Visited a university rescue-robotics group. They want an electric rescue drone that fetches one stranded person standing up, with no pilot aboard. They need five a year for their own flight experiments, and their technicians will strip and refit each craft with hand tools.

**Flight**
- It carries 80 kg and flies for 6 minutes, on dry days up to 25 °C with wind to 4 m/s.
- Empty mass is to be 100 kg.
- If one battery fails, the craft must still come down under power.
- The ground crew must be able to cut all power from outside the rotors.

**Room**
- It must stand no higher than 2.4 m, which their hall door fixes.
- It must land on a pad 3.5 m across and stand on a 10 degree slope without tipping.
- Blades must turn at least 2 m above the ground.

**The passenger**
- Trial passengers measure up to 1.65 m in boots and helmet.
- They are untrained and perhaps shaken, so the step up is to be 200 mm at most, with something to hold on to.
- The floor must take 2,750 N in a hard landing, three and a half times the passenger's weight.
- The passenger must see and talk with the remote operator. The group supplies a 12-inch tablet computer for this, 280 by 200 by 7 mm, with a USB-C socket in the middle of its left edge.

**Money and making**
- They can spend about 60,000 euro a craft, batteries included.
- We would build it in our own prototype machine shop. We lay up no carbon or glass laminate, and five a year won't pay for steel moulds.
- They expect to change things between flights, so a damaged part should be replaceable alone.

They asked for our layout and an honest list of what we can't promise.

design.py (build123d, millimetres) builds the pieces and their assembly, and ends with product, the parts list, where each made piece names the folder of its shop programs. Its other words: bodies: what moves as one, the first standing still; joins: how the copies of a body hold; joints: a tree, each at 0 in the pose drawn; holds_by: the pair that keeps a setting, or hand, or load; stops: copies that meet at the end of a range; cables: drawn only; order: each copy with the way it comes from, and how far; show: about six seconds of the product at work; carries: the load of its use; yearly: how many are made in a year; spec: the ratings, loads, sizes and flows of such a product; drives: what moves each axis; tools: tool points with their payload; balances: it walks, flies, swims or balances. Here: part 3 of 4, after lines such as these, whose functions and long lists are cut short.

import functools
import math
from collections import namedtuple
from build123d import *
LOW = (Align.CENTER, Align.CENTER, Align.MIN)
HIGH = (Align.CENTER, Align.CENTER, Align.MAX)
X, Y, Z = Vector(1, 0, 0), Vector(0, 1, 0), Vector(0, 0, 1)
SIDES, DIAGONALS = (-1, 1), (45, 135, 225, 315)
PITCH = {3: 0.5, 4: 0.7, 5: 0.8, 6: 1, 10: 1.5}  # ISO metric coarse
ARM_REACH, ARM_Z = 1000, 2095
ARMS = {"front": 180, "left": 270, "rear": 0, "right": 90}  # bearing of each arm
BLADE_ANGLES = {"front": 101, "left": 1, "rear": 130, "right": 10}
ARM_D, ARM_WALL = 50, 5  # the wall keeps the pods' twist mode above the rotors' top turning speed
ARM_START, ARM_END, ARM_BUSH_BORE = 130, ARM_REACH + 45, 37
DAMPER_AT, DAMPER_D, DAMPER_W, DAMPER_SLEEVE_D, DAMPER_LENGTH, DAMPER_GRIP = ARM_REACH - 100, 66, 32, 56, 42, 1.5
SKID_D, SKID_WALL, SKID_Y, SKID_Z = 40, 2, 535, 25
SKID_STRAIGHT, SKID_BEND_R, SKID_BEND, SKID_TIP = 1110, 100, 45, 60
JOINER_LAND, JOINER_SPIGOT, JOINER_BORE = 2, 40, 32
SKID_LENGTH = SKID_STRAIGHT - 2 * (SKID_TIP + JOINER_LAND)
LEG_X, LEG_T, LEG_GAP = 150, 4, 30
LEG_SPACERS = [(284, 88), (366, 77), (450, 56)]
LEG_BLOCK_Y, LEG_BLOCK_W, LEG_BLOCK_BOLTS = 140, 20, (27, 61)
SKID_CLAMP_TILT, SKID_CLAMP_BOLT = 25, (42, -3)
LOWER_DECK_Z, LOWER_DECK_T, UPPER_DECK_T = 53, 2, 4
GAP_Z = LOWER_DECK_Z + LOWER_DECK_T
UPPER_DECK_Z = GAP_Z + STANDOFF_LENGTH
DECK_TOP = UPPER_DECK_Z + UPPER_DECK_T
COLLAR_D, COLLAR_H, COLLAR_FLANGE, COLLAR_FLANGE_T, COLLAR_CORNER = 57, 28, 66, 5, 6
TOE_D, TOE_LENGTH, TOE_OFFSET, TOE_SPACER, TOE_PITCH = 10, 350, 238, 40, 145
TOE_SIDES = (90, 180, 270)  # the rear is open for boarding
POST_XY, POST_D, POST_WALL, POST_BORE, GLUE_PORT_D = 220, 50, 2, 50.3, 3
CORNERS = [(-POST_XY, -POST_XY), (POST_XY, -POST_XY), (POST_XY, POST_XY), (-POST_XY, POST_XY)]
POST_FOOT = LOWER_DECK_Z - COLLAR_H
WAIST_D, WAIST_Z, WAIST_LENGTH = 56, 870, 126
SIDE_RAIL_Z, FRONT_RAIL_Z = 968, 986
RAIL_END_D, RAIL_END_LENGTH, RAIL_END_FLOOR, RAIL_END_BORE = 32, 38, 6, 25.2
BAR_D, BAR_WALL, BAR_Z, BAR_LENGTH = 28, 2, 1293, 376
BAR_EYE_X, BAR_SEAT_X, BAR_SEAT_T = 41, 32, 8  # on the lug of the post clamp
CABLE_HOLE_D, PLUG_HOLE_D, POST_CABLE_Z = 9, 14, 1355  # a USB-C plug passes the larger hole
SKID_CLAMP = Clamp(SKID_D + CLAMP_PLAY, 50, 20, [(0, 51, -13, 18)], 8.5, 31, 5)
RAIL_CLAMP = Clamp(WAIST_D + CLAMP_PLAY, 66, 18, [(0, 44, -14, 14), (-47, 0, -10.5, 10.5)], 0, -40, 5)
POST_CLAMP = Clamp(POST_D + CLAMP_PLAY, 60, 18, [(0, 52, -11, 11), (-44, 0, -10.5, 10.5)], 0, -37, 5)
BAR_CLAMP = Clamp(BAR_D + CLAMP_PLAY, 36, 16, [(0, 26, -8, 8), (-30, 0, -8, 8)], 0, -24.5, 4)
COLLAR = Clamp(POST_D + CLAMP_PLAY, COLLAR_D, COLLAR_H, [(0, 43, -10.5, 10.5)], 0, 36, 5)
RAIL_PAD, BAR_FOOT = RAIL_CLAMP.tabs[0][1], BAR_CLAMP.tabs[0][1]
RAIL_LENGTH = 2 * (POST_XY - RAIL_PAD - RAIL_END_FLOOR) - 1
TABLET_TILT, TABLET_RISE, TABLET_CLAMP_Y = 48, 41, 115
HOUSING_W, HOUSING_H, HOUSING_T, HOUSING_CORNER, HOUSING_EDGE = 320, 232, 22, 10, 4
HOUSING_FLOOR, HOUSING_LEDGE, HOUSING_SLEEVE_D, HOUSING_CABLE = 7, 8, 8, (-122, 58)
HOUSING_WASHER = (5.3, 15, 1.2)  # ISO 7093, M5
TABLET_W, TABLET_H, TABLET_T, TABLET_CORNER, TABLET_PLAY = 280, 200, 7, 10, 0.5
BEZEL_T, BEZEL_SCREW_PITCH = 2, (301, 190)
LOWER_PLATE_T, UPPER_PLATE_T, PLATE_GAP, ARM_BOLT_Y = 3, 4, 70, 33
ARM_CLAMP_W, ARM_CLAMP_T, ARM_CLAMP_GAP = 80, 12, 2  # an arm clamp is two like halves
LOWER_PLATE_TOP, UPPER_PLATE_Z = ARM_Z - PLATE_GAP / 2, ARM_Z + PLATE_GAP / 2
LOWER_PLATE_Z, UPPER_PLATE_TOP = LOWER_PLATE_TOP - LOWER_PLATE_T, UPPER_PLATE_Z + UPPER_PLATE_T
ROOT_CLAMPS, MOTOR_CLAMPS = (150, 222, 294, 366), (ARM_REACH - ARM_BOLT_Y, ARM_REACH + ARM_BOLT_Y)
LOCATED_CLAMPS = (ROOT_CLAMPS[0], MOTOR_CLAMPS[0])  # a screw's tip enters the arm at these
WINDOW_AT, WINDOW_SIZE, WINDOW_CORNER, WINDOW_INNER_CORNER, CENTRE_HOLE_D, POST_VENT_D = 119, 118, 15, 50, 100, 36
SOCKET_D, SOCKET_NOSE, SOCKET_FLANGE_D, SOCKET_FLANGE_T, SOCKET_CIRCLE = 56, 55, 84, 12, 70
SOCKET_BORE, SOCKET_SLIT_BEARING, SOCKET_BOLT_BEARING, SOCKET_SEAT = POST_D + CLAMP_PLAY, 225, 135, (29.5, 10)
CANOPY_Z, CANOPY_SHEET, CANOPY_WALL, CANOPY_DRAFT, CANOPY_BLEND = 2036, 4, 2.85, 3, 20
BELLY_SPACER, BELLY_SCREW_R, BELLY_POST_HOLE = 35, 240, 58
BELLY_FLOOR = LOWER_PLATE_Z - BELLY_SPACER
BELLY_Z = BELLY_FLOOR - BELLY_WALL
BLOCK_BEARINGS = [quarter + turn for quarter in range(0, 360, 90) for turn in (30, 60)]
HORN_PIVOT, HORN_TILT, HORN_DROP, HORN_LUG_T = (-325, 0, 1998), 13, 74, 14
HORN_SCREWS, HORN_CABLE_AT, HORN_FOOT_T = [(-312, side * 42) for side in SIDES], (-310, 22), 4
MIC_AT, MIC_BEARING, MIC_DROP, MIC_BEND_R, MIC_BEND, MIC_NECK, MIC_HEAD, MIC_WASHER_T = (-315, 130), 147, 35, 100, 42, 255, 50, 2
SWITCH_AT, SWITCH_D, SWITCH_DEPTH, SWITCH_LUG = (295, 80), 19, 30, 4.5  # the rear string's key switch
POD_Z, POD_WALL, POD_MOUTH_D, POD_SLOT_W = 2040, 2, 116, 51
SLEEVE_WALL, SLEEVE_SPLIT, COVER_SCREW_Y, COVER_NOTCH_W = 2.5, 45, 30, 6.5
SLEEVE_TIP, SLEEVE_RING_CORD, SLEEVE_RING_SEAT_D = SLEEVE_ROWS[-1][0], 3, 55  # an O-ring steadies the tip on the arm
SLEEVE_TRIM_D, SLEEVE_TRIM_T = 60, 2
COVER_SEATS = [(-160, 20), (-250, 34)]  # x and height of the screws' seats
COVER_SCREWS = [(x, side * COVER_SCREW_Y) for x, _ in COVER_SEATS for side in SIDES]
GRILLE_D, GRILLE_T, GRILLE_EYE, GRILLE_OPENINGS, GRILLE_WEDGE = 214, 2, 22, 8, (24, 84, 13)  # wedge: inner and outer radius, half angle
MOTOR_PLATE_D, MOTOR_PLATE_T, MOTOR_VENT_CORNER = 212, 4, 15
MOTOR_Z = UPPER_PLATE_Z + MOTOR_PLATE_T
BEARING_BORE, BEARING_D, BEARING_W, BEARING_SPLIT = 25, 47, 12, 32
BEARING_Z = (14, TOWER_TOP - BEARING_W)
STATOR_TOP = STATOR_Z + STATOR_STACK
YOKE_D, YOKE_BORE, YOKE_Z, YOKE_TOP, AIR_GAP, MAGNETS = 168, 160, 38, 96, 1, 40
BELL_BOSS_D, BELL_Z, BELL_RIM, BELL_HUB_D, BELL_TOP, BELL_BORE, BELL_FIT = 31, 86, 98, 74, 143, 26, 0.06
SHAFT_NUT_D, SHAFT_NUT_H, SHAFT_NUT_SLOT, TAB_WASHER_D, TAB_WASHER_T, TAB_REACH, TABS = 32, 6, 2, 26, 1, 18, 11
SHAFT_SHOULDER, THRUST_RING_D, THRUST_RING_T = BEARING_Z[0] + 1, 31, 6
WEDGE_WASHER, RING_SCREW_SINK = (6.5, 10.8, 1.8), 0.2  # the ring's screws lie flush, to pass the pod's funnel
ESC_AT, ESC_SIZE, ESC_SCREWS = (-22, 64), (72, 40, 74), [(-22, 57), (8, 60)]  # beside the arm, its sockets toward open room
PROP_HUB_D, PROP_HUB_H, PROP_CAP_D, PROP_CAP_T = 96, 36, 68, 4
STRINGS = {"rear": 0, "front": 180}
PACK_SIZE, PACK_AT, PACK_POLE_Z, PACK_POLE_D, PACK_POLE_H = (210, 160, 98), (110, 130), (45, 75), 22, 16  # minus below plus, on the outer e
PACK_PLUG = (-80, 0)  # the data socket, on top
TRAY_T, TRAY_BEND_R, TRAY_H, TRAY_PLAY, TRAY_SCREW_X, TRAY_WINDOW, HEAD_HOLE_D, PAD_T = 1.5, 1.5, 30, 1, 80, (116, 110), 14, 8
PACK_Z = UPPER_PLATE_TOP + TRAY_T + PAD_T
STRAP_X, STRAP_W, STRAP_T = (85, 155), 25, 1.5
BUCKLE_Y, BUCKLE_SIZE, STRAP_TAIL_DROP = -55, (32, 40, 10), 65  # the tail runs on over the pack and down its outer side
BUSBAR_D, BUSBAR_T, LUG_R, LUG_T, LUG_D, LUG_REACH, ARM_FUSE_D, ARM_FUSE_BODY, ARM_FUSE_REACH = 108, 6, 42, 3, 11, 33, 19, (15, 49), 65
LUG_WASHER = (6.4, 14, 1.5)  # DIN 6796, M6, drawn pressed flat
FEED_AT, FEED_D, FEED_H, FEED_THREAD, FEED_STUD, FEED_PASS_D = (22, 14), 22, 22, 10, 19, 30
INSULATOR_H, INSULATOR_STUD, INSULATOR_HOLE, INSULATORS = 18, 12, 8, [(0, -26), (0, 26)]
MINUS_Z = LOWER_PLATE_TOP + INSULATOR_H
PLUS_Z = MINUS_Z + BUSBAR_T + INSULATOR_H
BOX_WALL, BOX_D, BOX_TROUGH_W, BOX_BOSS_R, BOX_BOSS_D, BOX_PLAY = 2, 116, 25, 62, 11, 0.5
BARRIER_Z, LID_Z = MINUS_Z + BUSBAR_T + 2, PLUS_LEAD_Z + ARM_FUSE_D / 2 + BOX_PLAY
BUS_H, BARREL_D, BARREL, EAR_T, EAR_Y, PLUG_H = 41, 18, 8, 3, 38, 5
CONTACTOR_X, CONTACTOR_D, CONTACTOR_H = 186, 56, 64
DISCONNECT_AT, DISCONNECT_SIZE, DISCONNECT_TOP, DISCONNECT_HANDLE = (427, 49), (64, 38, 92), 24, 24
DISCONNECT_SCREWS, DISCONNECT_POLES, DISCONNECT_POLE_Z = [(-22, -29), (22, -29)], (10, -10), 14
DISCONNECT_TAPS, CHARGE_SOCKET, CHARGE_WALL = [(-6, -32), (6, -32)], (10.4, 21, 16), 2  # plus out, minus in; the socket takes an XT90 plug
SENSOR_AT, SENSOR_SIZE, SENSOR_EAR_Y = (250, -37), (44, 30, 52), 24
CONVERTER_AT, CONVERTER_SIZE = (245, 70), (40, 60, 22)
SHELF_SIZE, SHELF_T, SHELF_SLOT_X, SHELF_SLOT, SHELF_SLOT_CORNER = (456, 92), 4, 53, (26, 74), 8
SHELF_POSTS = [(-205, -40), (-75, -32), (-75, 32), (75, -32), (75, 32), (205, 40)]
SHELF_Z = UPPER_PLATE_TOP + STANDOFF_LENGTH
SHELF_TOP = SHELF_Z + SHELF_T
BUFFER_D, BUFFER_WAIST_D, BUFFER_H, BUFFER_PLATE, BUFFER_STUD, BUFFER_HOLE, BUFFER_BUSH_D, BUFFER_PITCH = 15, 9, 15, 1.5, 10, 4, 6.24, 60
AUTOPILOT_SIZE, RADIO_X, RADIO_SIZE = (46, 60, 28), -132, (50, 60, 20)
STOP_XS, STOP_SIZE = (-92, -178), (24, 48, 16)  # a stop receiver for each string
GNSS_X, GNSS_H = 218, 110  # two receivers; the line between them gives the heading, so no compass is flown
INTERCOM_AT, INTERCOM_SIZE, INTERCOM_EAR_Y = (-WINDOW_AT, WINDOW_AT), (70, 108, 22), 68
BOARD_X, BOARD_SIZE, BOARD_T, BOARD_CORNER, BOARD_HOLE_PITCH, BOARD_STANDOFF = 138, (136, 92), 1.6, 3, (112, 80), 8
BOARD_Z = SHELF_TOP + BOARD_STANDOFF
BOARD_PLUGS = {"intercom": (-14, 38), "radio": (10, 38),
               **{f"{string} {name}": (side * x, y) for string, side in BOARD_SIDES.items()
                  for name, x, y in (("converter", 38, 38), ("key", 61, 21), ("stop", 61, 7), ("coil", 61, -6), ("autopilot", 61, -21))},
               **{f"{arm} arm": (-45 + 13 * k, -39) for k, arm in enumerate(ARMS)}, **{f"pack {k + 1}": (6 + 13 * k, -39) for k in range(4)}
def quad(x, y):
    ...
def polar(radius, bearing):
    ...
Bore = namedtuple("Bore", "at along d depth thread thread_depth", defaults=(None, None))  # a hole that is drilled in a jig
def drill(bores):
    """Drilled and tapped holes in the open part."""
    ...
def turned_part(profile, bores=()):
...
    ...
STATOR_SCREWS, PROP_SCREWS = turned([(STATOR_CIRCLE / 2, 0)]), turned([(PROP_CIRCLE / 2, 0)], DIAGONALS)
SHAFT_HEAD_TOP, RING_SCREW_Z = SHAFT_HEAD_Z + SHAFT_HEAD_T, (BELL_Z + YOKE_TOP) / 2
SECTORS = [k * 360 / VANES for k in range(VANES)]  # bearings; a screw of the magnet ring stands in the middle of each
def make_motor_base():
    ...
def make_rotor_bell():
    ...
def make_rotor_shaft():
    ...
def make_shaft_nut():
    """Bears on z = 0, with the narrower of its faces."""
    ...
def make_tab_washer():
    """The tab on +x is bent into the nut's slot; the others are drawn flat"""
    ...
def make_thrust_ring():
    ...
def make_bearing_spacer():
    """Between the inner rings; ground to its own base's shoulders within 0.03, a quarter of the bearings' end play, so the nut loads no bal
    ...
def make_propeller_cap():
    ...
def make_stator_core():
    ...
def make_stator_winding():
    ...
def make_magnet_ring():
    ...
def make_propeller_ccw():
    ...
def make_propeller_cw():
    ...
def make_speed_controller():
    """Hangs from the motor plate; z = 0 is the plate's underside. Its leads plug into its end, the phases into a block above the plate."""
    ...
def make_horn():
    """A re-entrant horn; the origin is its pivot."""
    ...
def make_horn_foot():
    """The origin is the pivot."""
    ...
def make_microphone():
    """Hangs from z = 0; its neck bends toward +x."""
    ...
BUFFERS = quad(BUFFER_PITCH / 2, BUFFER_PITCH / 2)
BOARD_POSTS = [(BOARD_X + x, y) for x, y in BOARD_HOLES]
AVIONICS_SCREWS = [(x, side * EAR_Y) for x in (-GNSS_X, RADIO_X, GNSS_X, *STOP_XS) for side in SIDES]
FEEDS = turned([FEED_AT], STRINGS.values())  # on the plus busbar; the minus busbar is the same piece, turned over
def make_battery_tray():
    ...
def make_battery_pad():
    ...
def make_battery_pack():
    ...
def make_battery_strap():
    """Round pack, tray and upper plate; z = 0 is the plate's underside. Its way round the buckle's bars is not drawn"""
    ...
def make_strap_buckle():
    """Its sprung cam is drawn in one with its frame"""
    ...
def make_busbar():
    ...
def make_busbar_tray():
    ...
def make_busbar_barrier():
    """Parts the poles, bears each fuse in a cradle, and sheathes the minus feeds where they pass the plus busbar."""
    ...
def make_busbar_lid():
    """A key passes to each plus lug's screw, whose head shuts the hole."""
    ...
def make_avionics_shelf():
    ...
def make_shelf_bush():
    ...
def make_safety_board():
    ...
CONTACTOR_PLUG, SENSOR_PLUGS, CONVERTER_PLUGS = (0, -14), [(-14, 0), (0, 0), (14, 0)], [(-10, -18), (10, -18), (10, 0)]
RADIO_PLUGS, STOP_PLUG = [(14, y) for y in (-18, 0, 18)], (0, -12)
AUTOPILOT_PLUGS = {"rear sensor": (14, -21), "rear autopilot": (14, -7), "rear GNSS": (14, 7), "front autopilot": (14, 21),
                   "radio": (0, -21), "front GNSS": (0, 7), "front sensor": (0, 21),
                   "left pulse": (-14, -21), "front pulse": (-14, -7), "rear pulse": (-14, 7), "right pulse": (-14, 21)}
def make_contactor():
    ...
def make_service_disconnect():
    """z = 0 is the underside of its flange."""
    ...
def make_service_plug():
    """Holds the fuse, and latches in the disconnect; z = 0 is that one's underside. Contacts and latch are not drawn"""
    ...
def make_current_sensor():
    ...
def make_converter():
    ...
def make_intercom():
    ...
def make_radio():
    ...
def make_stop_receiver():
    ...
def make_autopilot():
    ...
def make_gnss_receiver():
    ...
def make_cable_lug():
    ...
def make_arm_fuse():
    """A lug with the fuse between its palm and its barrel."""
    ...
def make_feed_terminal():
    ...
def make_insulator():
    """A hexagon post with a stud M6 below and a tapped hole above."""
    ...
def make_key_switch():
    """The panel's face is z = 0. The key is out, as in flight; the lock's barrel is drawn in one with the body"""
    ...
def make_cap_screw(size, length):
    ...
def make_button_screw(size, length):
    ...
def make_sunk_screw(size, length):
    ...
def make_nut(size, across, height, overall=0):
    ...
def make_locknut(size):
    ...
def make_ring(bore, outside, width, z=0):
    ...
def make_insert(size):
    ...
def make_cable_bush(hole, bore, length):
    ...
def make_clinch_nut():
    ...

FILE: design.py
def make_feed_nut():
    """DIN 6923, M10; the teeth under its flange are not drawn"""
    with BuildPart() as nut:
        add(make_nut(10, 15, 10))
        add(turned_part([(5, 0), (10.9, 0), (10.9, 1.5), (7.5, 3), (5, 3)]))
    return nut.part


def make_sleeve_ring():
    with BuildPart() as ring:
        Torus((ARM_D + SLEEVE_RING_CORD) / 2, SLEEVE_RING_CORD / 2)
    return ring.part


def make_skid_plug():
    """Four ribs on a thin sleeve grip the tube."""
    head, deep, skin, bore = 5, 13, 1.6, SKID_D / 2 - SKID_WALL
    with BuildPart() as plug:
        Cylinder(SKID_D / 2, head, align=LOW)
        fillet(plug.faces().sort_by(Axis.Z)[-1].edges(), 0.4 * head)
        Cylinder(bore - 1.2, deep, align=HIGH)
        with Locations(*((0, 0, -deep * (k + 1) / 4.6) for k in range(4))):
            Cylinder(bore, 0.9, align=LOW)
        Cylinder(bore - 1.2 - skin, deep, align=HIGH, mode=Mode.SUBTRACT)
    return plug.part


def make_board_standoff():
    across, stud, deep, undercut = 5.5, 6, 6, 1.5 * PITCH[3]
    with BuildPart() as standoff:
        Cylinder(0.59 * across, BOARD_STANDOFF, align=LOW)
        chamfer(standoff.edges().filter_by(GeomType.CIRCLE), 0.08 * across)
        with BuildSketch():
            RegularPolygon(across / 2, 6, major_radius=False, rotation=30)
        extrude(amount=BOARD_STANDOFF, mode=Mode.INTERSECT)
        drill([Bore((0, 0, BOARD_STANDOFF), -Z, 3, deep)])
        Cylinder(1.5 - 0.65 * PITCH[3], undercut, align=HIGH)
        with Locations((0, 0, -undercut)):
            Cylinder(1.5, stud - undercut, align=HIGH)
        chamfer(standoff.edges().group_by(Axis.Z)[0], 0.6 * PITCH[3])
    return standoff.part

def make_buffer_lower_plate():
    with BuildPart() as foot:
        Cylinder(BUFFER_D / 2 - 0.3, BUFFER_PLATE, align=LOW)
        Cylinder(2, BUFFER_STUD, align=HIGH)
        chamfer(foot.faces().sort_by(Axis.Z)[0].edges(), 0.48)
    return foot.part


def make_buffer_rubber():
    ends = [(BUFFER_D / 2, BUFFER_PLATE), (BUFFER_D / 2, BUFFER_H - BUFFER_PLATE)]
    with BuildPart() as rubber:
        with BuildSketch(Plane.XZ):
            with BuildLine():
                ThreePointArc(ends[0], (BUFFER_WAIST_D / 2, BUFFER_H / 2), ends[1])
                Polyline(ends[1], (0, ends[1][1]), (0, BUFFER_PLATE), ends[0])
            make_face()
        revolve(axis=Axis.Z)
        drill([Bore((0, 0, BUFFER_H), -Z, BUFFER_BUSH_D + 0.04, BUFFER_HOLE + 1.02)])
    return rubber.part


def make_buffer_upper_plate():
    with BuildPart() as head:
        with Locations((0, 0, BUFFER_H)):
            Cylinder(BUFFER_D / 2 - 0.3, BUFFER_PLATE, align=HIGH)
            Cylinder(BUFFER_BUSH_D / 2, BUFFER_HOLE + 1, align=HIGH)
        drill([Bore((0, 0, BUFFER_H), -Z, 4, BUFFER_HOLE)])
    return head.part


# ---------------------------------------------------------------- Places of the copies

def at(x, y, z, up=Z, x_dir=None):
    return Location(Plane((x, y, z), x_dir=x_dir, z_dir=up))


def on(points, z, up=Z):
    return [at(x, y, z, up) for x, y in points]


def within(parents, children):
    return [parent * child for parent in parents for child in children]


def pinch(clamps, clamp):
    return within(clamps, [at(clamp.pinch_x, clamp.tabs[-1][3], clamp.thick / 2, Y)])


def both(points):
    return [(side * y, z) for y, z in points for side in SIDES]


def sign(value):
    return math.copysign(1, value)


LEG_OUT = LEG_GAP / 2 + LEG_T
LEGS = [Pos(side * LEG_X, 0, 0) for side in SIDES]
SKID_ENDS = [Pos(0, side * SKID_Y, SKID_Z) * Rot(0, 0, turn) * Pos(SKID_LENGTH / 2, 0, 0) for side in SIDES for turn in (180, 0)]
SKID_TIPS = within(SKID_ENDS, [Pos(JOINER_LAND, 0, 0)])
SKID_CLAMPS = [at(leg * LEG_X + face * (LEG_OUT + SKID_CLAMP.thick / 2) + side * SKID_CLAMP.thick / 2, side * SKID_Y, SKID_Z, X * -side,
                  (Y * -side).rotate(Axis.X, -side * SKID_CLAMP_TILT)) for side in SIDES for leg in SIDES for face in SIDES]
LEG_BOLTS, FOOT_BOLTS = both(LEG_SPACERS + LEG_BLOCK_HOLES), both([LEG_FOOT])
POSTS = [Rot(0, 0, 90 * k) * Pos(*CORNERS[0], 0) for k in range(len(CORNERS))]
SOCKET_LINES = within(POSTS, [Rot(0, 0, SOCKET_BOLT_BEARING)])  # local x is the line of the socket's bolt
SOCKETS = within(POSTS, [Pos(0, 0, LOWER_PLATE_TOP) * Rot(0, 0, SOCKET_SLIT_BEARING)])
COLLARS = within(POSTS, [at(0, 0, LOWER_DECK_Z, -Z, X)]) + within(POSTS, [at(0, 0, DECK_TOP, Z, Y)])
RAIL_CLAMPS = [at(x, y, SIDE_RAIL_Z - RAIL_CLAMP.thick / 2, Z, X * -sign(x)) for x, y in CORNERS]
RAIL_CLAMPS += [at(-POST_XY, side * POST_XY, FRONT_RAIL_Z - RAIL_CLAMP.thick / 2, Z, Y * -side) for side in SIDES]
RAIL_ENDS = within(RAIL_CLAMPS, [at(RAIL_PAD, 0, RAIL_CLAMP.thick / 2, X)])
POST_CLAMPS = [at(-POST_XY, side * POST_XY, BAR_Z - BAR_FOOT - BAR_SEAT_T, Z, Y * -side) for side in SIDES]
TABLET = Pos(-POST_XY, 0, BAR_Z) * Rot(0, TABLET_TILT, 0) * Rot(0, 0, 90)
HOUSING = TABLET * Pos(0, TABLET_RISE, BAR_FOOT)
BAR_CLAMPS = [at(-POST_XY, side * (POST_XY - BAR_EYE_X) - BAR_CLAMP.thick / 2, BAR_Z, Y, -Z) for side in SIDES]
BAR_CLAMPS += [TABLET * at(side * TABLET_CLAMP_Y - BAR_CLAMP.thick / 2, 0, 0, X, Z) for side in SIDES]
SPOKES = [Rot(0, 0, bearing) for bearing in ARMS.values()]
PODS, MOTORS = (within(SPOKES, [Pos(ARM_REACH, 0, z)]) for z in (POD_Z, MOTOR_Z))
ROTORS = [Pos(*polar(ARM_REACH, ARMS[arm]), MOTOR_Z) * Rot(0, 0, BLADE_ANGLES[arm]) for arm in ARMS]
ARM_CLAMPS = [at(reach - ARM_CLAMP_T / 2, 0, ARM_Z, X, way) for way in (Y, -Y) for reach in ROOT_CLAMPS + MOTOR_CLAMPS]  # lower, then upper
FIRST_UPPER = len(ARM_CLAMPS) // 2
BLOCKS = [Rot(0, 0, bearing) * Pos(0, 0, BELLY_FLOOR) for bearing in BLOCK_BEARINGS]
MINUS_LUGS, PLUS_LUGS = within(SPOKES, [at(LUG_R, 0, MINUS_Z, -Z, X)]), within(SPOKES, [Pos(LUG_R, 0, PLUS_Z + BUSBAR_T)])
FEED_POINTS = [(x, side * y, z) for side, z in zip(SIDES, (MINUS_Z, PLUS_Z)) for x, y in FEEDS]
HALVES = [Rot(0, 0, bearing) * Pos(0, 0, UPPER_PLATE_TOP) for bearing in STRINGS.values()]
PACKS = [Pos(x, y, 0) * Rot(0, 0, 0 if x > 0 else 180) for x, y in quad(*PACK_AT)]
STRAPS = [Pos(x, y, 0) * Rot(0, 0, 0 if y > 0 else 180) for reach in STRAP_X for x, y in quad(reach, PACK_AT[1])]
SHAFT_LOCKS = within(ROTORS, [at(0, 0, BEARING_Z[0] - THRUST_RING_T, -Z, X)])
KEY_SWITCHES = [Rot(0, 0, bearing) * at(*SWITCH_AT, BELLY_Z, -Z, X) for bearing in STRINGS.values()]
HORN = Pos(*HORN_PIVOT)

PLACES = {
    "Skid": [at(-SKID_LENGTH / 2, side * SKID_Y, SKID_Z, X) for side in SIDES],
    "Skid joiner": within(SKID_ENDS, [at(0, 0, 0, X)]),
    "Skid tip": SKID_TIPS,
    "Skid plug": within(SKID_TIPS, [at(SKID_TIP_X, 0, SKID_TIP_Z, X.rotate(Axis.Y, -SKID_BEND))]),
    "Skid clamp": SKID_CLAMPS,
    "Skid pinch screw, thread lock": pinch(SKID_CLAMPS, SKID_CLAMP),
    "Leg plate": within(LEGS, [at(x, 0, 0, X, Y) for x in (-LEG_OUT, LEG_GAP / 2)]),
    "Leg block": within(LEGS, [Pos(0, side * LEG_BLOCK_Y, GAP_Z) for side in SIDES]),
    "Leg spacer": within(LEGS, [at(-LEG_GAP / 2, y, z, X) for y, z in both(LEG_SPACERS) + FOOT_BOLTS]),
    "Leg bolt": within(LEGS, [at(-LEG_OUT, y, z, -X) for y, z in LEG_BOLTS]),
    "Leg nut": within(LEGS, [at(LEG_OUT, y, z, X) for y, z in LEG_BOLTS]),
    "Foot bolt": within(LEGS, [at(-LEG_OUT - SKID_CLAMP.thick, y, z, -X) for y, z in FOOT_BOLTS]),
    "Foot nut": within(LEGS, [at(LEG_OUT + SKID_CLAMP.thick, y, z, X) for y, z in FOOT_BOLTS]),
    "Lower deck": [Pos(0, 0, LOWER_DECK_Z)],
    "Upper deck": [Pos(0, 0, UPPER_DECK_Z)],
    "Standoff": on(DECK_STANDOFF_POINTS, GAP_Z) + on(SHELF_POSTS, UPPER_PLATE_TOP) + within(PODS, on(GRILLE_SCREWS, GRILLE_T)),
    "Deck screw, thread lock": on(DECK_SCREWS, LOWER_DECK_Z, -Z) + on(DECK_SCREWS, DECK_TOP),
    "Deck collar": COLLARS,
    "Collar pinch screw, thread lock": pinch(COLLARS, COLLAR),
    "Collar bolt": on(DECK_BOLTS, LOWER_DECK_Z - COLLAR_FLANGE_T, -Z) + on(DECK_BOLTS, DECK_TOP + COLLAR_FLANGE_T),
    "Collar nut": on(DECK_BOLTS, GAP_Z) + on(DECK_BOLTS, UPPER_DECK_Z, -Z),
    "Deck sleeve": on(CORNERS, GAP_Z),
    "Toe rail": [Rot(0, 0, bearing) * at(TOE_OFFSET, -TOE_LENGTH / 2, DECK_TOP + TOE_SPACER + TOE_D / 2, Y, Z) for bearing in TOE_SIDES],
    "Toe spacer": on(TOE_POINTS, DECK_TOP),
    "Toe screw": on(TOE_POINTS, DECK_TOP + TOE_SPACER + TOE_D),
    "Toe nut": on(TOE_POINTS, UPPER_DECK_Z, -Z),
    "Cable post": within(POSTS[:1], [Pos(0, 0, POST_FOOT)]),
    "Post": within(POSTS[1:], [Pos(0, 0, POST_FOOT)]),
    # The pinch of collars and sockets holds the posts without play; a cross bolt at each end is the second load path
    "Post bolt": within(POSTS, [at(-COLLAR_D / 2, 0, COLLAR_BOLT_Z, -X)]),
    "Post nut": within(POSTS, [at(COLLAR_D / 2, 0, COLLAR_BOLT_Z, X)]),
    "Waist sleeve": within(POSTS, [Pos(0, 0, WAIST_Z)]),
    "Post bush": within(SOCKET_LINES[:1], [at(POST_D / 2, 0, POST_CABLE_Z, X)]),
    "Rail clamp": RAIL_CLAMPS,
    "Rail end": RAIL_ENDS,
    "Rail end screw, thread lock": within(RAIL_ENDS, [Pos(0, 0, RAIL_END_FLOOR)]),
    "Waist rail": [at(-RAIL_LENGTH / 2, side * POST_XY, SIDE_RAIL_Z, X) for side in SIDES] + [at(-POST_XY, -RAIL_LENGTH / 2, FRONT_RAIL_Z, Y)],
    "Pinch screw, thread lock": pinch(RAIL_CLAMPS, RAIL_CLAMP) + pinch(POST_CLAMPS, POST_CLAMP),
    "Post clamp": POST_CLAMPS,
    "Crossbar": [at(-POST_XY, -BAR_LENGTH / 2, BAR_Z, Y, Z.rotate(Axis.Y, TABLET_TILT))],
    "Bar clamp": BAR_CLAMPS,
    "Bar pinch screw, thread lock": pinch(BAR_CLAMPS, BAR_CLAMP),
    "Bar foot screw, thread lock": within(POST_CLAMPS, [at(BAR_EYE_X, 0, 0, -Z)]),
    "Housing sleeve": within([HOUSING], on(HOUSING_SCREWS, 0)),
    "Housing washer": within([HOUSING], on(HOUSING_SCREWS, HOUSING_FLOOR)),
    "Housing screw, nylon patch": within([HOUSING], on(HOUSING_SCREWS, HOUSING_FLOOR + HOUSING_WASHER[2])),
    "Tablet housing": [HOUSING],
    "Tablet": [HOUSING * Pos(0, 0, HOUSING_T - TABLET_T)],
    "Tablet plug": [HOUSING * Pos(-TABLET_W / 2, 0, HOUSING_T - TABLET_T / 2)],
    "Housing bush": within([HOUSING], on([HOUSING_CABLE], 0, -Z)),
    "Tablet bezel": [HOUSING * Pos(0, 0, HOUSING_T)],
    "Bezel insert": within([HOUSING], on(BEZEL_SCREWS, HOUSING_T)),
    "Bezel screw, nylon patch": within([HOUSING], on(BEZEL_SCREWS, HOUSING_T + BEZEL_T)),
    "Lower centre plate": [Pos(0, 0, LOWER_PLATE_Z)],
    "Upper centre plate": [Pos(0, 0, UPPER_PLATE_Z)],
    "Clinch nut": on(BELLY_SCREWS + HORN_SCREWS, LOWER_PLATE_TOP) + on(BOX_SCREWS, LOWER_PLATE_Z, -Z),
    "Plate bush": [at(0, 0, UPPER_PLATE_Z, -Z)],
    "Post socket": SOCKETS,
    "Socket pinch screw, thread lock": within(SOCKETS, [at(*mouth, Y) for mouth in SOCKET_PINCHES]),
    "Socket screw, thread lock": on(SOCKET_SCREWS, LOWER_PLATE_Z, -Z) + on(SOCKET_SCREWS, UPPER_PLATE_TOP),
    "Socket bolt": within(SOCKET_LINES, [at(SOCKET_D / 2, 0, ARM_Z, X)]),
    "Socket nut": within(SOCKET_LINES, [at(-SOCKET_D / 2, 0, ARM_Z, -X)]),
    "Arm": within(SPOKES, [at(ARM_START, 0, ARM_Z, X, -Z)]),
    "Arm bush": within(SPOKES, [at(ARM_START, 0, ARM_Z, -X)]),
    "Arm seal": within(SPOKES, [at(ARM_END, 0, ARM_Z, X, -Z)]),
    "Damper sleeve": within(SPOKES, [at(DAMPER_AT, 0, ARM_Z, X)]),
    "Damper ring": within(SPOKES, [at(DAMPER_AT, 0, ARM_Z, X)]),
    "Arm clamp": within(SPOKES, ARM_CLAMPS[:FIRST_UPPER] + ARM_CLAMPS[FIRST_UPPER + 1:]),
    "Arm cap": within(SPOKES, [ARM_CLAMPS[FIRST_UPPER]]),
    "Arm cap bolt, thread lock": on(ARM_CAP_BOLTS, LOWER_PLATE_TOP, -Z),
    "Arm cap screw, thread lock": on(ARM_CAP_BOLTS, UPPER_PLATE_TOP),
    "Root bolt": on(ROOT_BOLTS, UPPER_PLATE_TOP),
    "Root nut": on(ROOT_BOLTS, LOWER_PLATE_Z, -Z),
    "Root locating screw, thread lock": within(SPOKES, [at(LOCATED_CLAMPS[0], 0, LOWER_PLATE_Z, -Z)]),
    "Motor locating screw, thread lock": within(SPOKES, [at(LOCATED_CLAMPS[1], 0, LOWER_PLATE_TOP, -Z)]),
    "Motor plate": within(MOTORS, [Pos(0, 0, -MOTOR_PLATE_T)]),
    "Motor washer": within(MOTORS, on(MOTOR_BOLTS, LOWER_PLATE_TOP - MOTOR_Z, -Z)),
    "Motor bolt, thread lock": within(MOTORS, on(MOTOR_BOLTS, LOWER_PLATE_TOP - MOTOR_Z - WEDGE_WASHER[2], -Z)),
    "Speed controller": within(MOTORS, [Pos(0, 0, -MOTOR_PLATE_T)]),
    "Controller screw, thread lock": within(MOTORS, on(ESC_SCREWS, 0)),
    "Standoff screw, thread lock": on(SHELF_POSTS, UPPER_PLATE_Z, -Z) + on(SHELF_POSTS, SHELF_TOP) + within(MOTORS, on(GRILLE_SCREWS, 0)),
    "Motor base": MOTORS,
    "Bearing outer ring": within(MOTORS, [Pos(0, 0, z) for z in BEARING_Z]),
    "Bearing inner ring": within(ROTORS, [Pos(0, 0, z) for z in BEARING_Z]),
    "Bearing spacer": within(ROTORS, [Pos(0, 0, BEARING_Z[0] + BEARING_W)]),
    "Stator core": MOTORS,
    "Stator winding": MOTORS,
    "Stator screw, thread lock": within(MOTORS, on(STATOR_SCREWS, STATOR_TOP)),
    "Rotor bell": ROTORS,
    "Magnet ring": ROTORS,
    "Ring screw, thread lock": within(ROTORS, [Rot(0, 0, bearing) * at(YOKE_D / 2 - RING_SCREW_SINK, 0, RING_SCREW_Z, X) for bearing in SECTORS]),
    "Rotor shaft": ROTORS,
    "Thrust ring": within(ROTORS, [Pos(0, 0, BEARING_Z[0] - THRUST_RING_T)]),
    "Tab washer": SHAFT_LOCKS,
    "Shaft nut": within(SHAFT_LOCKS, [Pos(0, 0, TAB_WASHER_T)]),
    "Propeller CCW": within(ROTORS[0::2], [Pos(0, 0, BELL_TOP)]),
    "Propeller CW": within(ROTORS[1::2], [Pos(0, 0, BELL_TOP)]),
    "Propeller cap": within(ROTORS, [Pos(0, 0, BELL_TOP + PROP_HUB_H)]),
    "Propeller screw, thread lock": within(ROTORS, on(PROP_SCREWS, BELL_TOP + PROP_HUB_H + PROP_CAP_T)),
    "Pod shell": PODS,
    "Pod insert": within(PODS, on(POD_LUGS, POD_LUG_Z, -Z)),
    "Pod screw, nylon patch": within(PODS, on(POD_LUGS, POD_LUG_Z - MOTOR_PLATE_T, -Z)),
    "Pod sleeve": PODS,
    "Sleeve cover": PODS,
    "Sleeve insert": within(PODS, on(COVER_SCREWS, SLEEVE_SPLIT, -Z)),
    "Cover root screw, nylon patch": within(PODS, on(COVER_SCREWS[:2], COVER_SEATS[0][1], -Z)),
    "Cover tip screw, nylon patch": within(PODS, on(COVER_SCREWS[2:], COVER_SEATS[1][1], -Z)),
    "Sleeve ring": within(PODS, [at(SLEEVE_TIP + SLEEVE_RING_CORD / 2, 0, POD_ARM_Z, X)]),
    "Sleeve trim": within(PODS, [at(SLEEVE_TIP, 0, POD_ARM_Z, -X)]),
    "Pod grille": PODS,
    "Grille trim": PODS,
    "Grille screw, thread lock": within(PODS, on(GRILLE_SCREWS, 0, -Z)),
    "Canopy": [Pos(0, 0, CANOPY_Z)],
    "Edge trim": within(SPOKES, [Pos(0, 0, CANOPY_Z)]),
    "Canopy block": BLOCKS,
    "Block insert": on(BLOCK_POINTS, BELLY_FLOOR, -Z),
    "Canopy screw, nylon patch": on(BLOCK_POINTS, BELLY_Z, -Z),
    "Belly": [at(0, 0, BELLY_Z, -Z, X)],
    "Belly spacer": on(BELLY_SCREWS + HORN_SCREWS, BELLY_FLOOR),
    "Belly screw, nylon patch": on(BELLY_SCREWS, BELLY_Z, -Z),
    "Horn": [HORN * Rot(0, -HORN_TILT, 0)],
    "Horn foot": [HORN],
    "Horn bush": on([HORN_CABLE_AT], BELLY_Z - HORN_FOOT_T, -Z),
    "Horn foot screw, nylon patch": on(HORN_SCREWS, BELLY_Z - HORN_FOOT_T, -Z),
    "Horn pivot screw": [HORN * at(0, -HORN_LUG_T / 2 - HORN_FOOT_T, 0, -Y)],
    "Horn pivot nut": [HORN * at(0, HORN_LUG_T / 2 + HORN_FOOT_T, 0, Y)],
    "Microphone": [Pos(*MIC_AT, BELLY_Z) * Rot(0, 0, MIC_BEARING)],
    "Microphone washer": on([MIC_AT], BELLY_FLOOR),
    "Microphone nut": on([MIC_AT], BELLY_FLOOR + MIC_WASHER_T),
    "Key switch": KEY_SWITCHES,
    "Switch nut": on(SWITCHES, BELLY_FLOOR),
    "Intercom amplifier": [at(*INTERCOM_AT, LOWER_PLATE_Z, -Z, X)],
    "Insulator": on(INSULATORS, LOWER_PLATE_TOP) + on(INSULATORS, MINUS_Z + BUSBAR_T),
    "Insulator nut": on(INSULATORS, LOWER_PLATE_Z, -Z),
    "Busbar": [at(0, 0, MINUS_Z + BUSBAR_T, -Z, X), Pos(0, 0, PLUS_Z)],
    "Busbar screw, thread lock": on(INSULATORS, PLUS_Z + BUSBAR_T),
    "Cable lug": MINUS_LUGS,
    "Arm fuse": PLUS_LUGS,
    "Lug washer": within(MINUS_LUGS + PLUS_LUGS, [Pos(0, 0, LUG_T)]),
    "Lug screw, thread lock": within(MINUS_LUGS + PLUS_LUGS, [Pos(0, 0, LUG_T + LUG_WASHER[2])]),
    "Feed terminal": [Pos(x, y, z + BUSBAR_T) for x, y, z in FEED_POINTS],
    "Feed nut": [at(*point, -Z) for point in FEED_POINTS],
    "Busbar tray": [Pos(0, 0, LOWER_PLATE_TOP)],
    "Busbar barrier": [Pos(0, 0, BARRIER_Z)],
    "Busbar lid": [Pos(0, 0, LID_Z)],
    "Lid screw, nylon patch": on(BOX_SCREWS, LID_Z + BOX_WALL),
    "Contactor": within(HALVES, [Pos(CONTACTOR_X, 0, 0)]),
    "Service disconnect": within(HALVES, [Pos(*DISCONNECT_AT, 0)]),
    "Service plug": within(HALVES, [Pos(*DISCONNECT_AT, DISCONNECT_TOP - DISCONNECT_SIZE[2])]),
    "Current sensor": within(HALVES, [Pos(*SENSOR_AT, 0)]),
    "Converter": within(HALVES, [Pos(*CONVERTER_AT, 0)]),
    "Unit screw, thread lock": on(INTERCOM_SCREWS, LOWER_PLATE_Z - EAR_T, -Z) + on(SWITCHGEAR_SCREWS, UPPER_PLATE_TOP + EAR_T),
    "Battery tray": within(PACKS, [Pos(0, 0, UPPER_PLATE_TOP)]),
    "Tray screw, thread lock": on(TRAY_SCREWS, UPPER_PLATE_TOP + TRAY_T),
    "Battery pad": within(PACKS, [Pos(0, 0, UPPER_PLATE_TOP + TRAY_T)]),
    "Battery pack": within(PACKS, [Pos(0, 0, PACK_Z)]),
    "Battery strap": within(STRAPS, [Pos(0, 0, UPPER_PLATE_Z)]),
    "Strap buckle": within(STRAPS, [Pos(0, BUCKLE_Y, PACK_Z + PACK_SIZE[2] + STRAP_T)]),
    "Avionics shelf": [Pos(0, 0, SHELF_Z)],
    "Shelf bush": [Pos(side * SHELF_SLOT_X, 0, SHELF_TOP) for side in SIDES],
    "Buffer lower plate": on(BUFFERS, SHELF_TOP),
    "Buffer rubber": on(BUFFERS, SHELF_TOP),
    "Buffer upper plate": on(BUFFERS, SHELF_TOP),
    "Flight controller": [Pos(0, 0, SHELF_TOP + BUFFER_H)],
    "Buffer screw, thread lock": on(BUFFERS, SHELF_TOP + BUFFER_H + EAR_T),
    "Radio link": [Pos(RADIO_X, 0, SHELF_TOP)],
    "Stop receiver": [Pos(x, 0, SHELF_TOP) for x in STOP_XS],
    "GNSS receiver": [Pos(GNSS_X, 0, SHELF_TOP), Pos(-GNSS_X, 0, SHELF_TOP)],
    "Avionics screw, nylon patch": on(AVIONICS_SCREWS, SHELF_TOP + EAR_T),
    "Board standoff": on(BOARD_POSTS, SHELF_TOP),
    "Safety board": [Pos(BOARD_X, 0, BOARD_Z)],
    "Board screw, thread lock": on(BOARD_POSTS, BOARD_Z + BOARD_T),
}


def placed(name, piece):
    return [place * piece for place in PLACES[name]]


if __name__ == "__main__":
    assembly = Compound(children=[
        *placed("Skid", make_skid()),  # Skid
        *placed("Skid joiner", make_skid_joiner()),  # Skid joiner
        *placed("Skid tip", make_skid_tip()),  # Skid tip
        *placed("Skid plug", make_skid_plug()),  # Skid plug
        *placed("Skid clamp", make_skid_clamp()),  # Skid clamp
        *placed("Skid pinch screw, thread lock", make_cap_screw(5, 20)),  # Skid pinch screw, thread lock
        *placed("Leg plate", make_leg_plate()),  # Leg plate
        *placed("Leg block", make_leg_block()),  # Leg block
        *placed("Leg spacer", make_ring(6.4, 12, LEG_GAP)),  # Leg spacer
        *placed("Leg bolt", make_button_screw(6, 50)),  # Leg bolt
        *placed("Leg nut", make_locknut(6)),  # Leg nut
        *placed("Foot bolt", make_cap_screw(6, 90)),  # Foot bolt
        *placed("Foot nut", make_locknut(6)),  # Foot nut
        *placed("Lower deck", make_lower_deck()),  # Lower deck
        *placed("Upper deck", make_upper_deck()),  # Upper deck
        *placed("Standoff", make_standoff()),  # Standoff
        *placed("Deck screw, thread lock", make_button_screw(5, 12)),  # Deck screw, thread lock
        *placed("Deck collar", make_deck_collar()),  # Deck collar
        *placed("Collar pinch screw, thread lock", make_cap_screw(5, 20)),  # Collar pinch screw, thread lock
        *placed("Collar bolt", make_cap_screw(5, 20)),  # Collar bolt
        *placed("Collar nut", make_locknut(5)),  # Collar nut
        *placed("Deck sleeve", make_deck_sleeve()),  # Deck sleeve
        *placed("Toe rail", make_toe_rail()),  # Toe rail
        *placed("Toe spacer", make_ring(5.3, 10, TOE_SPACER)),  # Toe spacer
        *placed("Toe screw", make_cap_screw(5, 65)),  # Toe screw
        *placed("Toe nut", make_locknut(5)),  # Toe nut
        *placed("Cable post", make_cable_post()),  # Cable post
        *placed("Post", make_post()),  # Post
        *placed("Post bolt", make_cap_screw(5, 65)),  # Post bolt
        *placed("Post nut", make_locknut(5)),  # Post nut
        *placed("Waist sleeve", make_waist_sleeve()),  # Waist sleeve
        *placed("Post bush", make_cable_bush(PLUG_HOLE_D, 7, 4)),  # Post bush
        *placed("Rail clamp", make_rail_clamp()),  # Rail clamp
        *placed("Rail end", make_rail_end()),  # Rail end
        *placed("Rail end screw, thread lock", make_cap_screw(6, 16)),  # Rail end screw, thread lock
        *placed("Waist rail", make_waist_rail()),  # Waist rail
        *placed("Pinch screw, thread lock", make_cap_screw(5, 20)),  # Pinch screw, thread lock
        *placed("Post clamp", make_post_clamp()),  # Post clamp
        *placed("Crossbar", make_crossbar()),  # Crossbar
        *placed("Bar clamp", make_bar_clamp()),  # Bar clamp
        *placed("Bar pinch screw, thread lock", make_cap_screw(4, 16)),  # Bar pinch screw, thread lock
        *placed("Bar foot screw, thread lock", make_button_screw(5, 16)),  # Bar foot screw, thread lock
        *placed("Housing sleeve", make_ring(5.3, HOUSING_SLEEVE_D - 0.1, HOUSING_FLOOR)),  # Housing sleeve
        *placed("Housing washer", make_ring(*HOUSING_WASHER)),  # Housing washer
        *placed("Housing screw, nylon patch", make_button_screw(5, 25)),  # Housing screw, nylon patch
        *placed("Tablet housing", make_tablet_housing()),  # Tablet housing
        *placed("Tablet", make_tablet()),  # Tablet
        *placed("Tablet plug", make_tablet_plug()),  # Tablet plug
        *placed("Housing bush", make_cable_bush(PLUG_HOLE_D, 7, 4)),  # Housing bush
        *placed("Tablet bezel", make_tablet_bezel()),  # Tablet bezel
        *placed("Bezel insert", make_insert(3)),  # Bezel insert
        *placed("Bezel screw, nylon patch", make_button_screw(3, 6)),  # Bezel screw, nylon patch
        *placed("Lower centre plate", make_lower_centre_plate()),  # Lower centre plate
        *placed("Upper centre plate", make_upper_centre_plate()),  # Upper centre plate
        *placed("Clinch nut", make_clinch_nut()),  # Clinch nut
        *placed("Plate bush", make_cable_bush(CENTRE_HOLE_D, CENTRE_HOLE_D - 3, UPPER_PLATE_T)),  # Plate bush
        *placed("Post socket", make_post_socket()),  # Post socket

        *placed("Socket pinch screw, thread lock", make_cap_screw(5, 20)),  # Socket pinch screw, thread lock
        *placed("Socket screw, thread lock", make_cap_screw(5, 12)),  # Socket screw, thread lock
        *placed("Socket bolt", make_cap_screw(6, 70)),  # Socket bolt
        *placed("Socket nut", make_locknut(6)),  # Socket nut
        *placed("Arm", make_arm()),  # Arm
        *placed("Arm bush", make_cable_bush(ARM_D - 2 * ARM_WALL, ARM_BUSH_BORE, 8)),  # Arm bush
        *placed("Arm seal", make_arm_seal()),  # Arm seal
        *placed("Damper sleeve", make_ring(ARM_D - DAMPER_GRIP, DAMPER_SLEEVE_D, DAMPER_LENGTH)),  # Damper sleeve
        *placed("Damper ring", make_damper_ring()),  # Damper ring
        *placed("Arm clamp", make_arm_clamp()),  # Arm clamp
        *placed("Arm cap", make_arm_cap()),  # Arm cap
        *placed("Arm cap bolt, thread lock", make_cap_screw(6, 50)),  # Arm cap bolt, thread lock
        *placed("Arm cap screw, thread lock", make_cap_screw(6, 16)),  # Arm cap screw, thread lock
        *placed("Root bolt", make_cap_screw(6, 90)),  # Root bolt
        *placed("Root nut", make_locknut(6)),  # Root nut
        *placed("Root locating screw, thread lock", make_cap_screw(6, 16)),  # Root locating screw, thread lock
        *placed("Motor locating screw, thread lock", make_button_screw(6, 14)),  # Motor locating screw, thread lock
        *placed("Motor plate", make_motor_plate()),  # Motor plate
        *placed("Motor washer", make_ring(*WEDGE_WASHER)),  # Motor washer
        *placed("Motor bolt, thread lock", make_cap_screw(6, 90)),  # Motor bolt, thread lock
        *placed("Speed controller", make_speed_controller()),  # Speed controller
        *placed("Controller screw, thread lock", make_button_screw(4, 12)),  # Controller screw, thread lock
        *placed("Standoff screw, thread lock", make_button_screw(5, 12)),  # Standoff screw, thread lock
        *placed("Motor base", make_motor_base()),  # Motor base
        *placed("Bearing outer ring", make_ring(BEARING_SPLIT + 0.1, BEARING_D, BEARING_W)),  # Bearing outer ring
        *placed("Bearing inner ring", make_ring(BEARING_BORE, BEARING_SPLIT, BEARING_W)),  # Bearing inner ring
        *placed("Bearing spacer", make_bearing_spacer()),  # Bearing spacer
        *placed("Stator core", make_stator_core()),  # Stator core
        *placed("Stator winding", make_stator_winding()),  # Stator winding
        *placed("Stator screw, thread lock", make_cap_screw(5, 70)),  # Stator screw, thread lock
        *placed("Rotor bell", make_rotor_bell()),  # Rotor bell
        *placed("Magnet ring", make_magnet_ring()),  # Magnet ring
        *placed("Ring screw, thread lock", make_sunk_screw(4, 10)),  # Ring screw, thread lock
        *placed("Rotor shaft", make_rotor_shaft()),  # Rotor shaft
        *placed("Thrust ring", make_thrust_ring()),  # Thrust ring
        *placed("Tab washer", make_tab_washer()),  # Tab washer
        *placed("Shaft nut", make_shaft_nut()),  # Shaft nut
        *placed("Propeller CCW", make_propeller_ccw()),  # Propeller CCW
        *placed("Propeller CW", make_propeller_cw()),  # Propeller CW
        *placed("Propeller cap", make_propeller_cap()),  # Propeller cap
        *placed("Propeller screw, thread lock", make_cap_screw(6, 50)),  # Propeller screw, thread lock
        *placed("Pod shell", make_pod_shell()),  # Pod shell
        *placed("Pod insert", make_insert(4)),  # Pod insert
        *placed("Pod screw, nylon patch", make_cap_screw(4, 12)),  # Pod screw, nylon patch
        *placed("Pod sleeve", make_pod_sleeve()),  # Pod sleeve
        *placed("Sleeve cover", make_sleeve_cover()),  # Sleeve cover
        *placed("Sleeve insert", make_insert(3)),  # Sleeve insert
        *placed("Cover root screw, nylon patch", make_cap_screw(3, 30)),  # Cover root screw, nylon patch
        *placed("Cover tip screw, nylon patch", make_cap_screw(3, 16)),  # Cover tip screw, nylon patch
        *placed("Sleeve ring", make_sleeve_ring()),  # Sleeve ring
        *placed("Sleeve trim", make_ring(ARM_D, SLEEVE_TRIM_D, SLEEVE_TRIM_T)),  # Sleeve trim
        *placed("Pod grille", make_pod_grille()),  # Pod grille
        *placed("Grille trim", make_grille_trim()),  # Grille trim
        *placed("Grille screw, thread lock", make_button_screw(5, 12)),  # Grille screw, thread lock
        *placed("Canopy", make_canopy()),  # Canopy
        *placed("Edge trim", make_edge_trim()),  # Edge trim
        *placed("Canopy block", make_canopy_block()),  # Canopy block
        *placed("Block insert", make_insert(4)),  # Block insert
        *placed("Canopy screw, nylon patch", make_button_screw(4, 10)),  # Canopy screw, nylon patch
        *placed("Belly", make_belly()),  # Belly
        *placed("Belly spacer", make_ring(5.3, 10, BELLY_SPACER)),  # Belly spacer
        *placed("Belly screw, nylon patch", make_button_screw(5, 45)),  # Belly screw, nylon patch
        *placed("Horn", make_horn()),  # Horn
        *placed("Horn foot", make_horn_foot()),  # Horn foot
        *placed("Horn bush", make_cable_bush(CABLE_HOLE_D, 6, 6.5)),  # Horn bush
        *placed("Horn foot screw, nylon patch", make_button_screw(5, 50)),  # Horn foot screw, nylon patch
        *placed("Horn pivot screw", make_cap_screw(6, 35)),  # Horn pivot screw
        *placed("Horn pivot nut", make_locknut(6)),  # Horn pivot nut
        *placed("Microphone", make_microphone()),  # Microphone
        *placed("Microphone washer", make_ring(10.5, 20, MIC_WASHER_T)),  # Microphone washer
        *placed("Microphone nut", make_nut(10, 16, 5)),  # Microphone nut
        *placed("Key switch", make_key_switch()),  # Key switch
        *placed("Switch nut", make_nut(SWITCH_D, 24, 3)),  # Switch nut
        *placed("Intercom amplifier", make_intercom()),  # Intercom amplifier
        *placed("Insulator", make_insulator()),  # Insulator
        *placed("Insulator nut", make_locknut(6)),  # Insulator nut
        *placed("Busbar", make_busbar()),  # Busbar
        *placed("Busbar screw, thread lock", make_button_screw(6, 12)),  # Busbar screw, thread lock
        *placed("Cable lug", make_cable_lug()),  # Cable lug
        *placed("Arm fuse", make_arm_fuse()),  # Arm fuse
        *placed("Lug washer", make_ring(*LUG_WASHER)),  # Lug washer
        *placed("Lug screw, thread lock", make_cap_screw(6, 12)),  # Lug screw, thread lock
        *placed("Feed terminal", make_feed_terminal()),  # Feed terminal
        *placed("Feed nut", make_feed_nut()),  # Feed nut
        *placed("Busbar tray", make_busbar_tray()),  # Busbar tray
        *placed("Busbar barrier", make_busbar_barrier()),  # Busbar barrier
        *placed("Busbar lid", make_busbar_lid()),  # Busbar lid
        *placed("Lid screw, nylon patch", make_cap_screw(5, 70)),  # Lid screw, nylon patch
        *placed("Contactor", make_contactor()),  # Contactor
        *placed("Service disconnect", make_service_disconnect()),  # Service disconnect
        *placed("Service plug", make_service_plug()),  # Service plug
        *placed("Current sensor", make_current_sensor()),  # Current sensor
        *placed("Converter", make_converter()),  # Converter
        *placed("Unit screw, thread lock", make_button_screw(4, 8)),  # Unit screw, thread lock
        *placed("Battery tray", make_battery_tray()),  # Battery tray
        *placed("Tray screw, thread lock", make_button_screw(4, 6)),  # Tray screw, thread lock
        *placed("Battery pad", make_battery_pad()),  # Battery pad
        *placed("Battery pack", make_battery_pack()),  # Battery pack
        *placed("Battery strap", make_battery_strap()),  # Battery strap
        *placed("Strap buckle", make_strap_buckle()),  # Strap buckle
        *placed("Avionics shelf", make_avionics_shelf()),  # Avionics shelf
        *placed("Shelf bush", make_shelf_bush()),  # Shelf bush
        *placed("Buffer lower plate", make_buffer_lower_plate()),  # Buffer lower plate
        *placed("Buffer rubber", make_buffer_rubber()),  # Buffer rubber
        *placed("Buffer upper plate", make_buffer_upper_plate()),  # Buffer upper plate
        *placed("Flight controller", make_autopilot()),  # Flight controller
        *placed("Buffer screw, thread lock", make_button_screw(4, 6)),  # Buffer screw, thread lock
        *placed("Radio link", make_radio()),  # Radio link
        *placed("Stop receiver", make_stop_receiver()),  # Stop receiver
        *placed("GNSS receiver", make_gnss_receiver()),  # GNSS receiver
        *placed("Avionics screw, nylon patch", make_button_screw(4, 8)),  # Avionics screw, nylon patch
        *placed("Board standoff", make_board_standoff()),  # Board standoff
        *placed("Safety board", make_safety_board()),  # Safety board
        *placed("Board screw, thread lock", make_button_screw(3, 6)),  # Board screw, thread lock
    ])


# ---------------------------------------------------------------- Product

def copies(name, *picks):
    """Names of a piece's copies: all, or those picked by index or slice."""
    names = [f"{name}-{k + 1}" for k in range(len(PLACES[name]))]
    return [one for pick in picks for one in (names[pick] if isinstance(pick, slice) else [names[pick]])] if picks else names


def share(name, k, parts=4, first=0):
    """The k-th of equal parts of a piece's copies, from the first on."""
    count = (len(PLACES[name]) - first) // parts
    return copies(name, slice(first + k * count, first + (k + 1) * count))


def place_of(copy):
    name, _, number = copy.rpartition("-")
    return PLACES[name][int(number) - 1]


def axis_of(place):
    return [round(v, 4) + 0.0 for v in Plane(place).z_dir]


def put(names, way=Z, travel=60):
    return {"put": names, "from": list(way), "travel": travel}


def drive(names, travel, sense=1):
    """Steps that bring each copy in along its own axis."""
    ways = {}
    for name in names:
        ways.setdefault(tuple(sense * v + 0.0 for v in axis_of(place_of(name))), []).append(name)
    return [put(group, way, travel) for way, group in ways.items()]


def dogleg(names, travel, then):
    """Steps for copies that come in by moves across, and then along their own axis."""
    return [{"put": [name], "path": [[travel * v for v in axis_of(place_of(name))], *then(place_of(name).position)]} for name in names]


def aside(group, steps, way=Z, travel=60):
    return [{"group": group, "steps": steps}, put([f"@{group}"], way, travel)]


def pairs(first, second, how):
    return [[a, b, how] for a, b in zip(first, second, strict=True)]


def each(names, times):
    return [name for name in names for _ in range(times)]


def made(name, material, finish):
    return {name: {"folder": name.lower().replace(" ", "_"), "material": material, "finish": finish}}


def standard(name, size, finish="zinc steel"):
    return {name: {"bought": size, "finish": finish}}


def unit(name, what, material, finish, grams, **more):
    return {name: {"bought": what, "material": material, "finish": finish, "grams": grams, **more}}


def thread(male, size, start, end, pitch=None):
    return {"male": male, "d": size, "pitch": pitch or PITCH[size], "from": list(start), "to": list(end)}


def lead(d, colour, corners, first=(), last=()):
    """A cable through the corners, each rounded to 3.1 diameters; first and last are the moving bodies that carry its ends."""
    points = [Vector(corner) for corner in corners]
    ways = [(b - a).normalized() for a, b in zip(points, points[1:])]
    stations = [(points[0], ways[0])]
    for point, before, after in zip(points[1:], ways, ways[1:]):
        back = 3.1 * d * math.tan(math.radians(before.get_angle(after) / 2))
        stations += [(point - before * back, before), (point + after * back, after)]
    stations.append((points[-1], ways[-1]))
    bodies = [*first, *["frame"] * (len(stations) - len(first) - len(last)), *last]
    through = [[body, [round(v, 2) for v in point], [round(v, 3) for v in way]] for body, (point, way) in zip(bodies, stations)]
    return {"d": d, "finish": f"{colour} rubber", "through": through}


def loop(start, end, z):
    """Corners of a lead that rises from one upright socket, crosses at z and drops into another."""
    return [start, (*start[:2], z), (*end[:2], z), end]


def socket(name, point, height, k=0):
    return tuple((PLACES[name][k] * Pos(*point, height + PLUG_H)).position)


def board_plug(name):
    return BOARD_X + BOARD_PLUGS[name][0], BOARD_PLUGS[name][1], BOARD_Z + BOARD_T + 7


def swung(bearing, points):
    return [tuple(Vector(point).rotate(Axis.Z, bearing)) for point in points]


BUS_Z, BELLY_RUN, CROSSING_Z = UPPER_PLATE_TOP + BUS_H, LOWER_PLATE_Z - INTERCOM_SIZE[2] / 2, LID_Z + BOX_WALL + 2.2
INTERCOM_IN, INTERCOM_OUT = (INTERCOM_AT[0] + side * (INTERCOM_SIZE[0] / 2 + PLUG_H) for side in (1, -1))
AUTOPILOT = {name: socket("Flight controller", point, AUTOPILOT_SIZE[2]) for name, point in AUTOPILOT_PLUGS.items()}
RADIO = [socket("Radio link", point, RADIO_SIZE[2]) for point in RADIO_PLUGS]
CONVERTERS = [[socket("Converter", point, CONVERTER_SIZE[2], k) for point in CONVERTER_PLUGS] for k in range(len(STRINGS))]
SENSORS = [[socket("Current sensor", point, SENSOR_SIZE[2], k) for point in SENSOR_PLUGS] for k in range(len(STRINGS))]
COILS = [socket("Contactor", CONTACTOR_PLUG, CONTACTOR_H, k) for k in range(len(STRINGS))]
STOPS = [socket("Stop receiver", STOP_PLUG, STOP_SIZE[2], k) for k in range(len(STRINGS))]
PACK_DATA = [socket("Battery pack", PACK_PLUG, PACK_SIZE[2], k) for k in range(len(PACKS))]
# Leads through the shelf's slots: their place there, and how far they run over and under the shelf
SLOT_RUNS = {"front arm": (60, -20, 42, 24), "left arm": (50, -28, 48, 38), "rear arm": (60, -4, 40, 24), "right arm": (48, 14, 46, 8),
             "rear coil": (48, 24, 70, 8), "front coil": (56, 2, 30, 8), "front converter": (48, -14, 56, 8), "front key": (56, 12, 32, 18),
             "intercom": (60, 28, 70, 20), "front pulse": (-46, -8, 70, 14), "left pulse": (-58, -10, 58, 34), "rear pulse": (-50, -4, 58, 36),
             "right pulse": (-48, 20, 62, 36)}
# The other leads on the shelf: how far they run over it
OVER_RUNS = {"rear converter": 38, "rear key": 32, "rear stop": 88, "front stop": 72, "radio": 82, "rear autopilot": 62, "front autopilot": 96,
             "pack 1": 30, "pack 2": 30, "pack 3": 42, "pack 4": 34, "command": 80, "rear sensor": 60, "front sensor": 98, "rear GNSS": 76,
             "front GNSS": 80}
HOLE_RUN_R = 40.5  # signal leads drop through the centre hole on this circle


def down_the_slot(name, to):
    """From the board or the flight controller over to a slot in the shelf, down through it and across to a place, where it turns down."""
    x, y, over, under = SLOT_RUNS[name]
    start = board_plug(name) if name in BOARD_PLUGS else AUTOPILOT[name]
    return [*loop(start, (x, y, SHELF_Z - under), SHELF_TOP + over), (*to[:2], SHELF_Z - under)]


def over_shelf(name, d, end, start=None):
    return lead(d, "black", loop(start or board_plug(name), end, SHELF_TOP + OVER_RUNS[name]))


def string_leads(k, bearing):
    """Pack to pack, plus to its busbar through disconnect and contactor, minus through the sensor; the converter's taps; the charger's return."""
    (minus, plus), x, y = (PACK_Z + z for z in PACK_POLE_Z), PACK_AT[0] + PACK_SIZE[0] / 2 + PACK_POLE_H, PACK_AT[1]
    face, level = DISCONNECT_AT[0] - DISCONNECT_SIZE[0] / 2 - BARREL, UPPER_PLATE_TOP + DISCONNECT_POLE_Z
    inlet, outlet = (DISCONNECT_AT[1] + pole for pole in DISCONNECT_POLES)
    near, far = (CONTACTOR_X + side * (CONTACTOR_D / 2 + BARREL) for side in SIDES)
    inner, outer = (SENSOR_AT[0] + side * (SENSOR_SIZE[0] / 2 + BARREL) for side in SIDES)
    (feed_x, feed_y), back = FEED_AT, SENSOR_AT[1]
    runs = [("red", [(x, y, minus), (x + 46, y, minus), (x + 46, -y, plus), (x, -y, plus)]),
            ("red", [(x, y, plus), (x + 31, y, plus), (face - 32, inlet, level), (face, inlet, level)]),
            ("red", [(face, outlet, level), (face - 42, outlet, level), (far + 28, 0, BUS_Z), (far, 0, BUS_Z)]),
            ("red", [(near, 0, BUS_Z), (near - 15, 0, BUS_Z), (near - 50, feed_y, BUS_Z), (feed_x, feed_y, BUS_Z),
                     (feed_x, feed_y, PLUS_Z + BUSBAR_T + FEED_H)]),
            ("black", [(x, -y, minus), (outer + 45, -y, minus), (outer + 45, back, BUS_Z), (outer, back, BUS_Z)]),
            ("black", [(inner, back, BUS_Z), (near, back, BUS_Z), (near - 50, -feed_y, BUS_Z), (feed_x, -feed_y, BUS_Z),
                       (feed_x, -feed_y, MINUS_Z + BUSBAR_T + FEED_H)])]
    tap, charge = (socket("Service disconnect", point, EAR_T, k) for point in DISCONNECT_TAPS)
    (_, minus_in, plus_in), (_, minus_out, charge_return) = CONVERTERS[k], SENSORS[k]
    beside = swung(bearing, [(outer + 50, -15, BUS_Z + 15), (face + 3, -5, level + 14)])
    return [*(lead(14, colour, swung(bearing, corners)) for colour, corners in runs),
            lead(3, "red", [tap, (*tap[:2], tap[2] + 20), (*plus_in[:2], plus_in[2] + 17), plus_in]),
            lead(3, "black", loop(minus_out, minus_in, SHELF_Z - 19)),
            lead(5, "black", [charge_return, (*charge_return[:2], SHELF_Z + 10), *beside, (*charge[:2], charge[2] + 18), charge])]
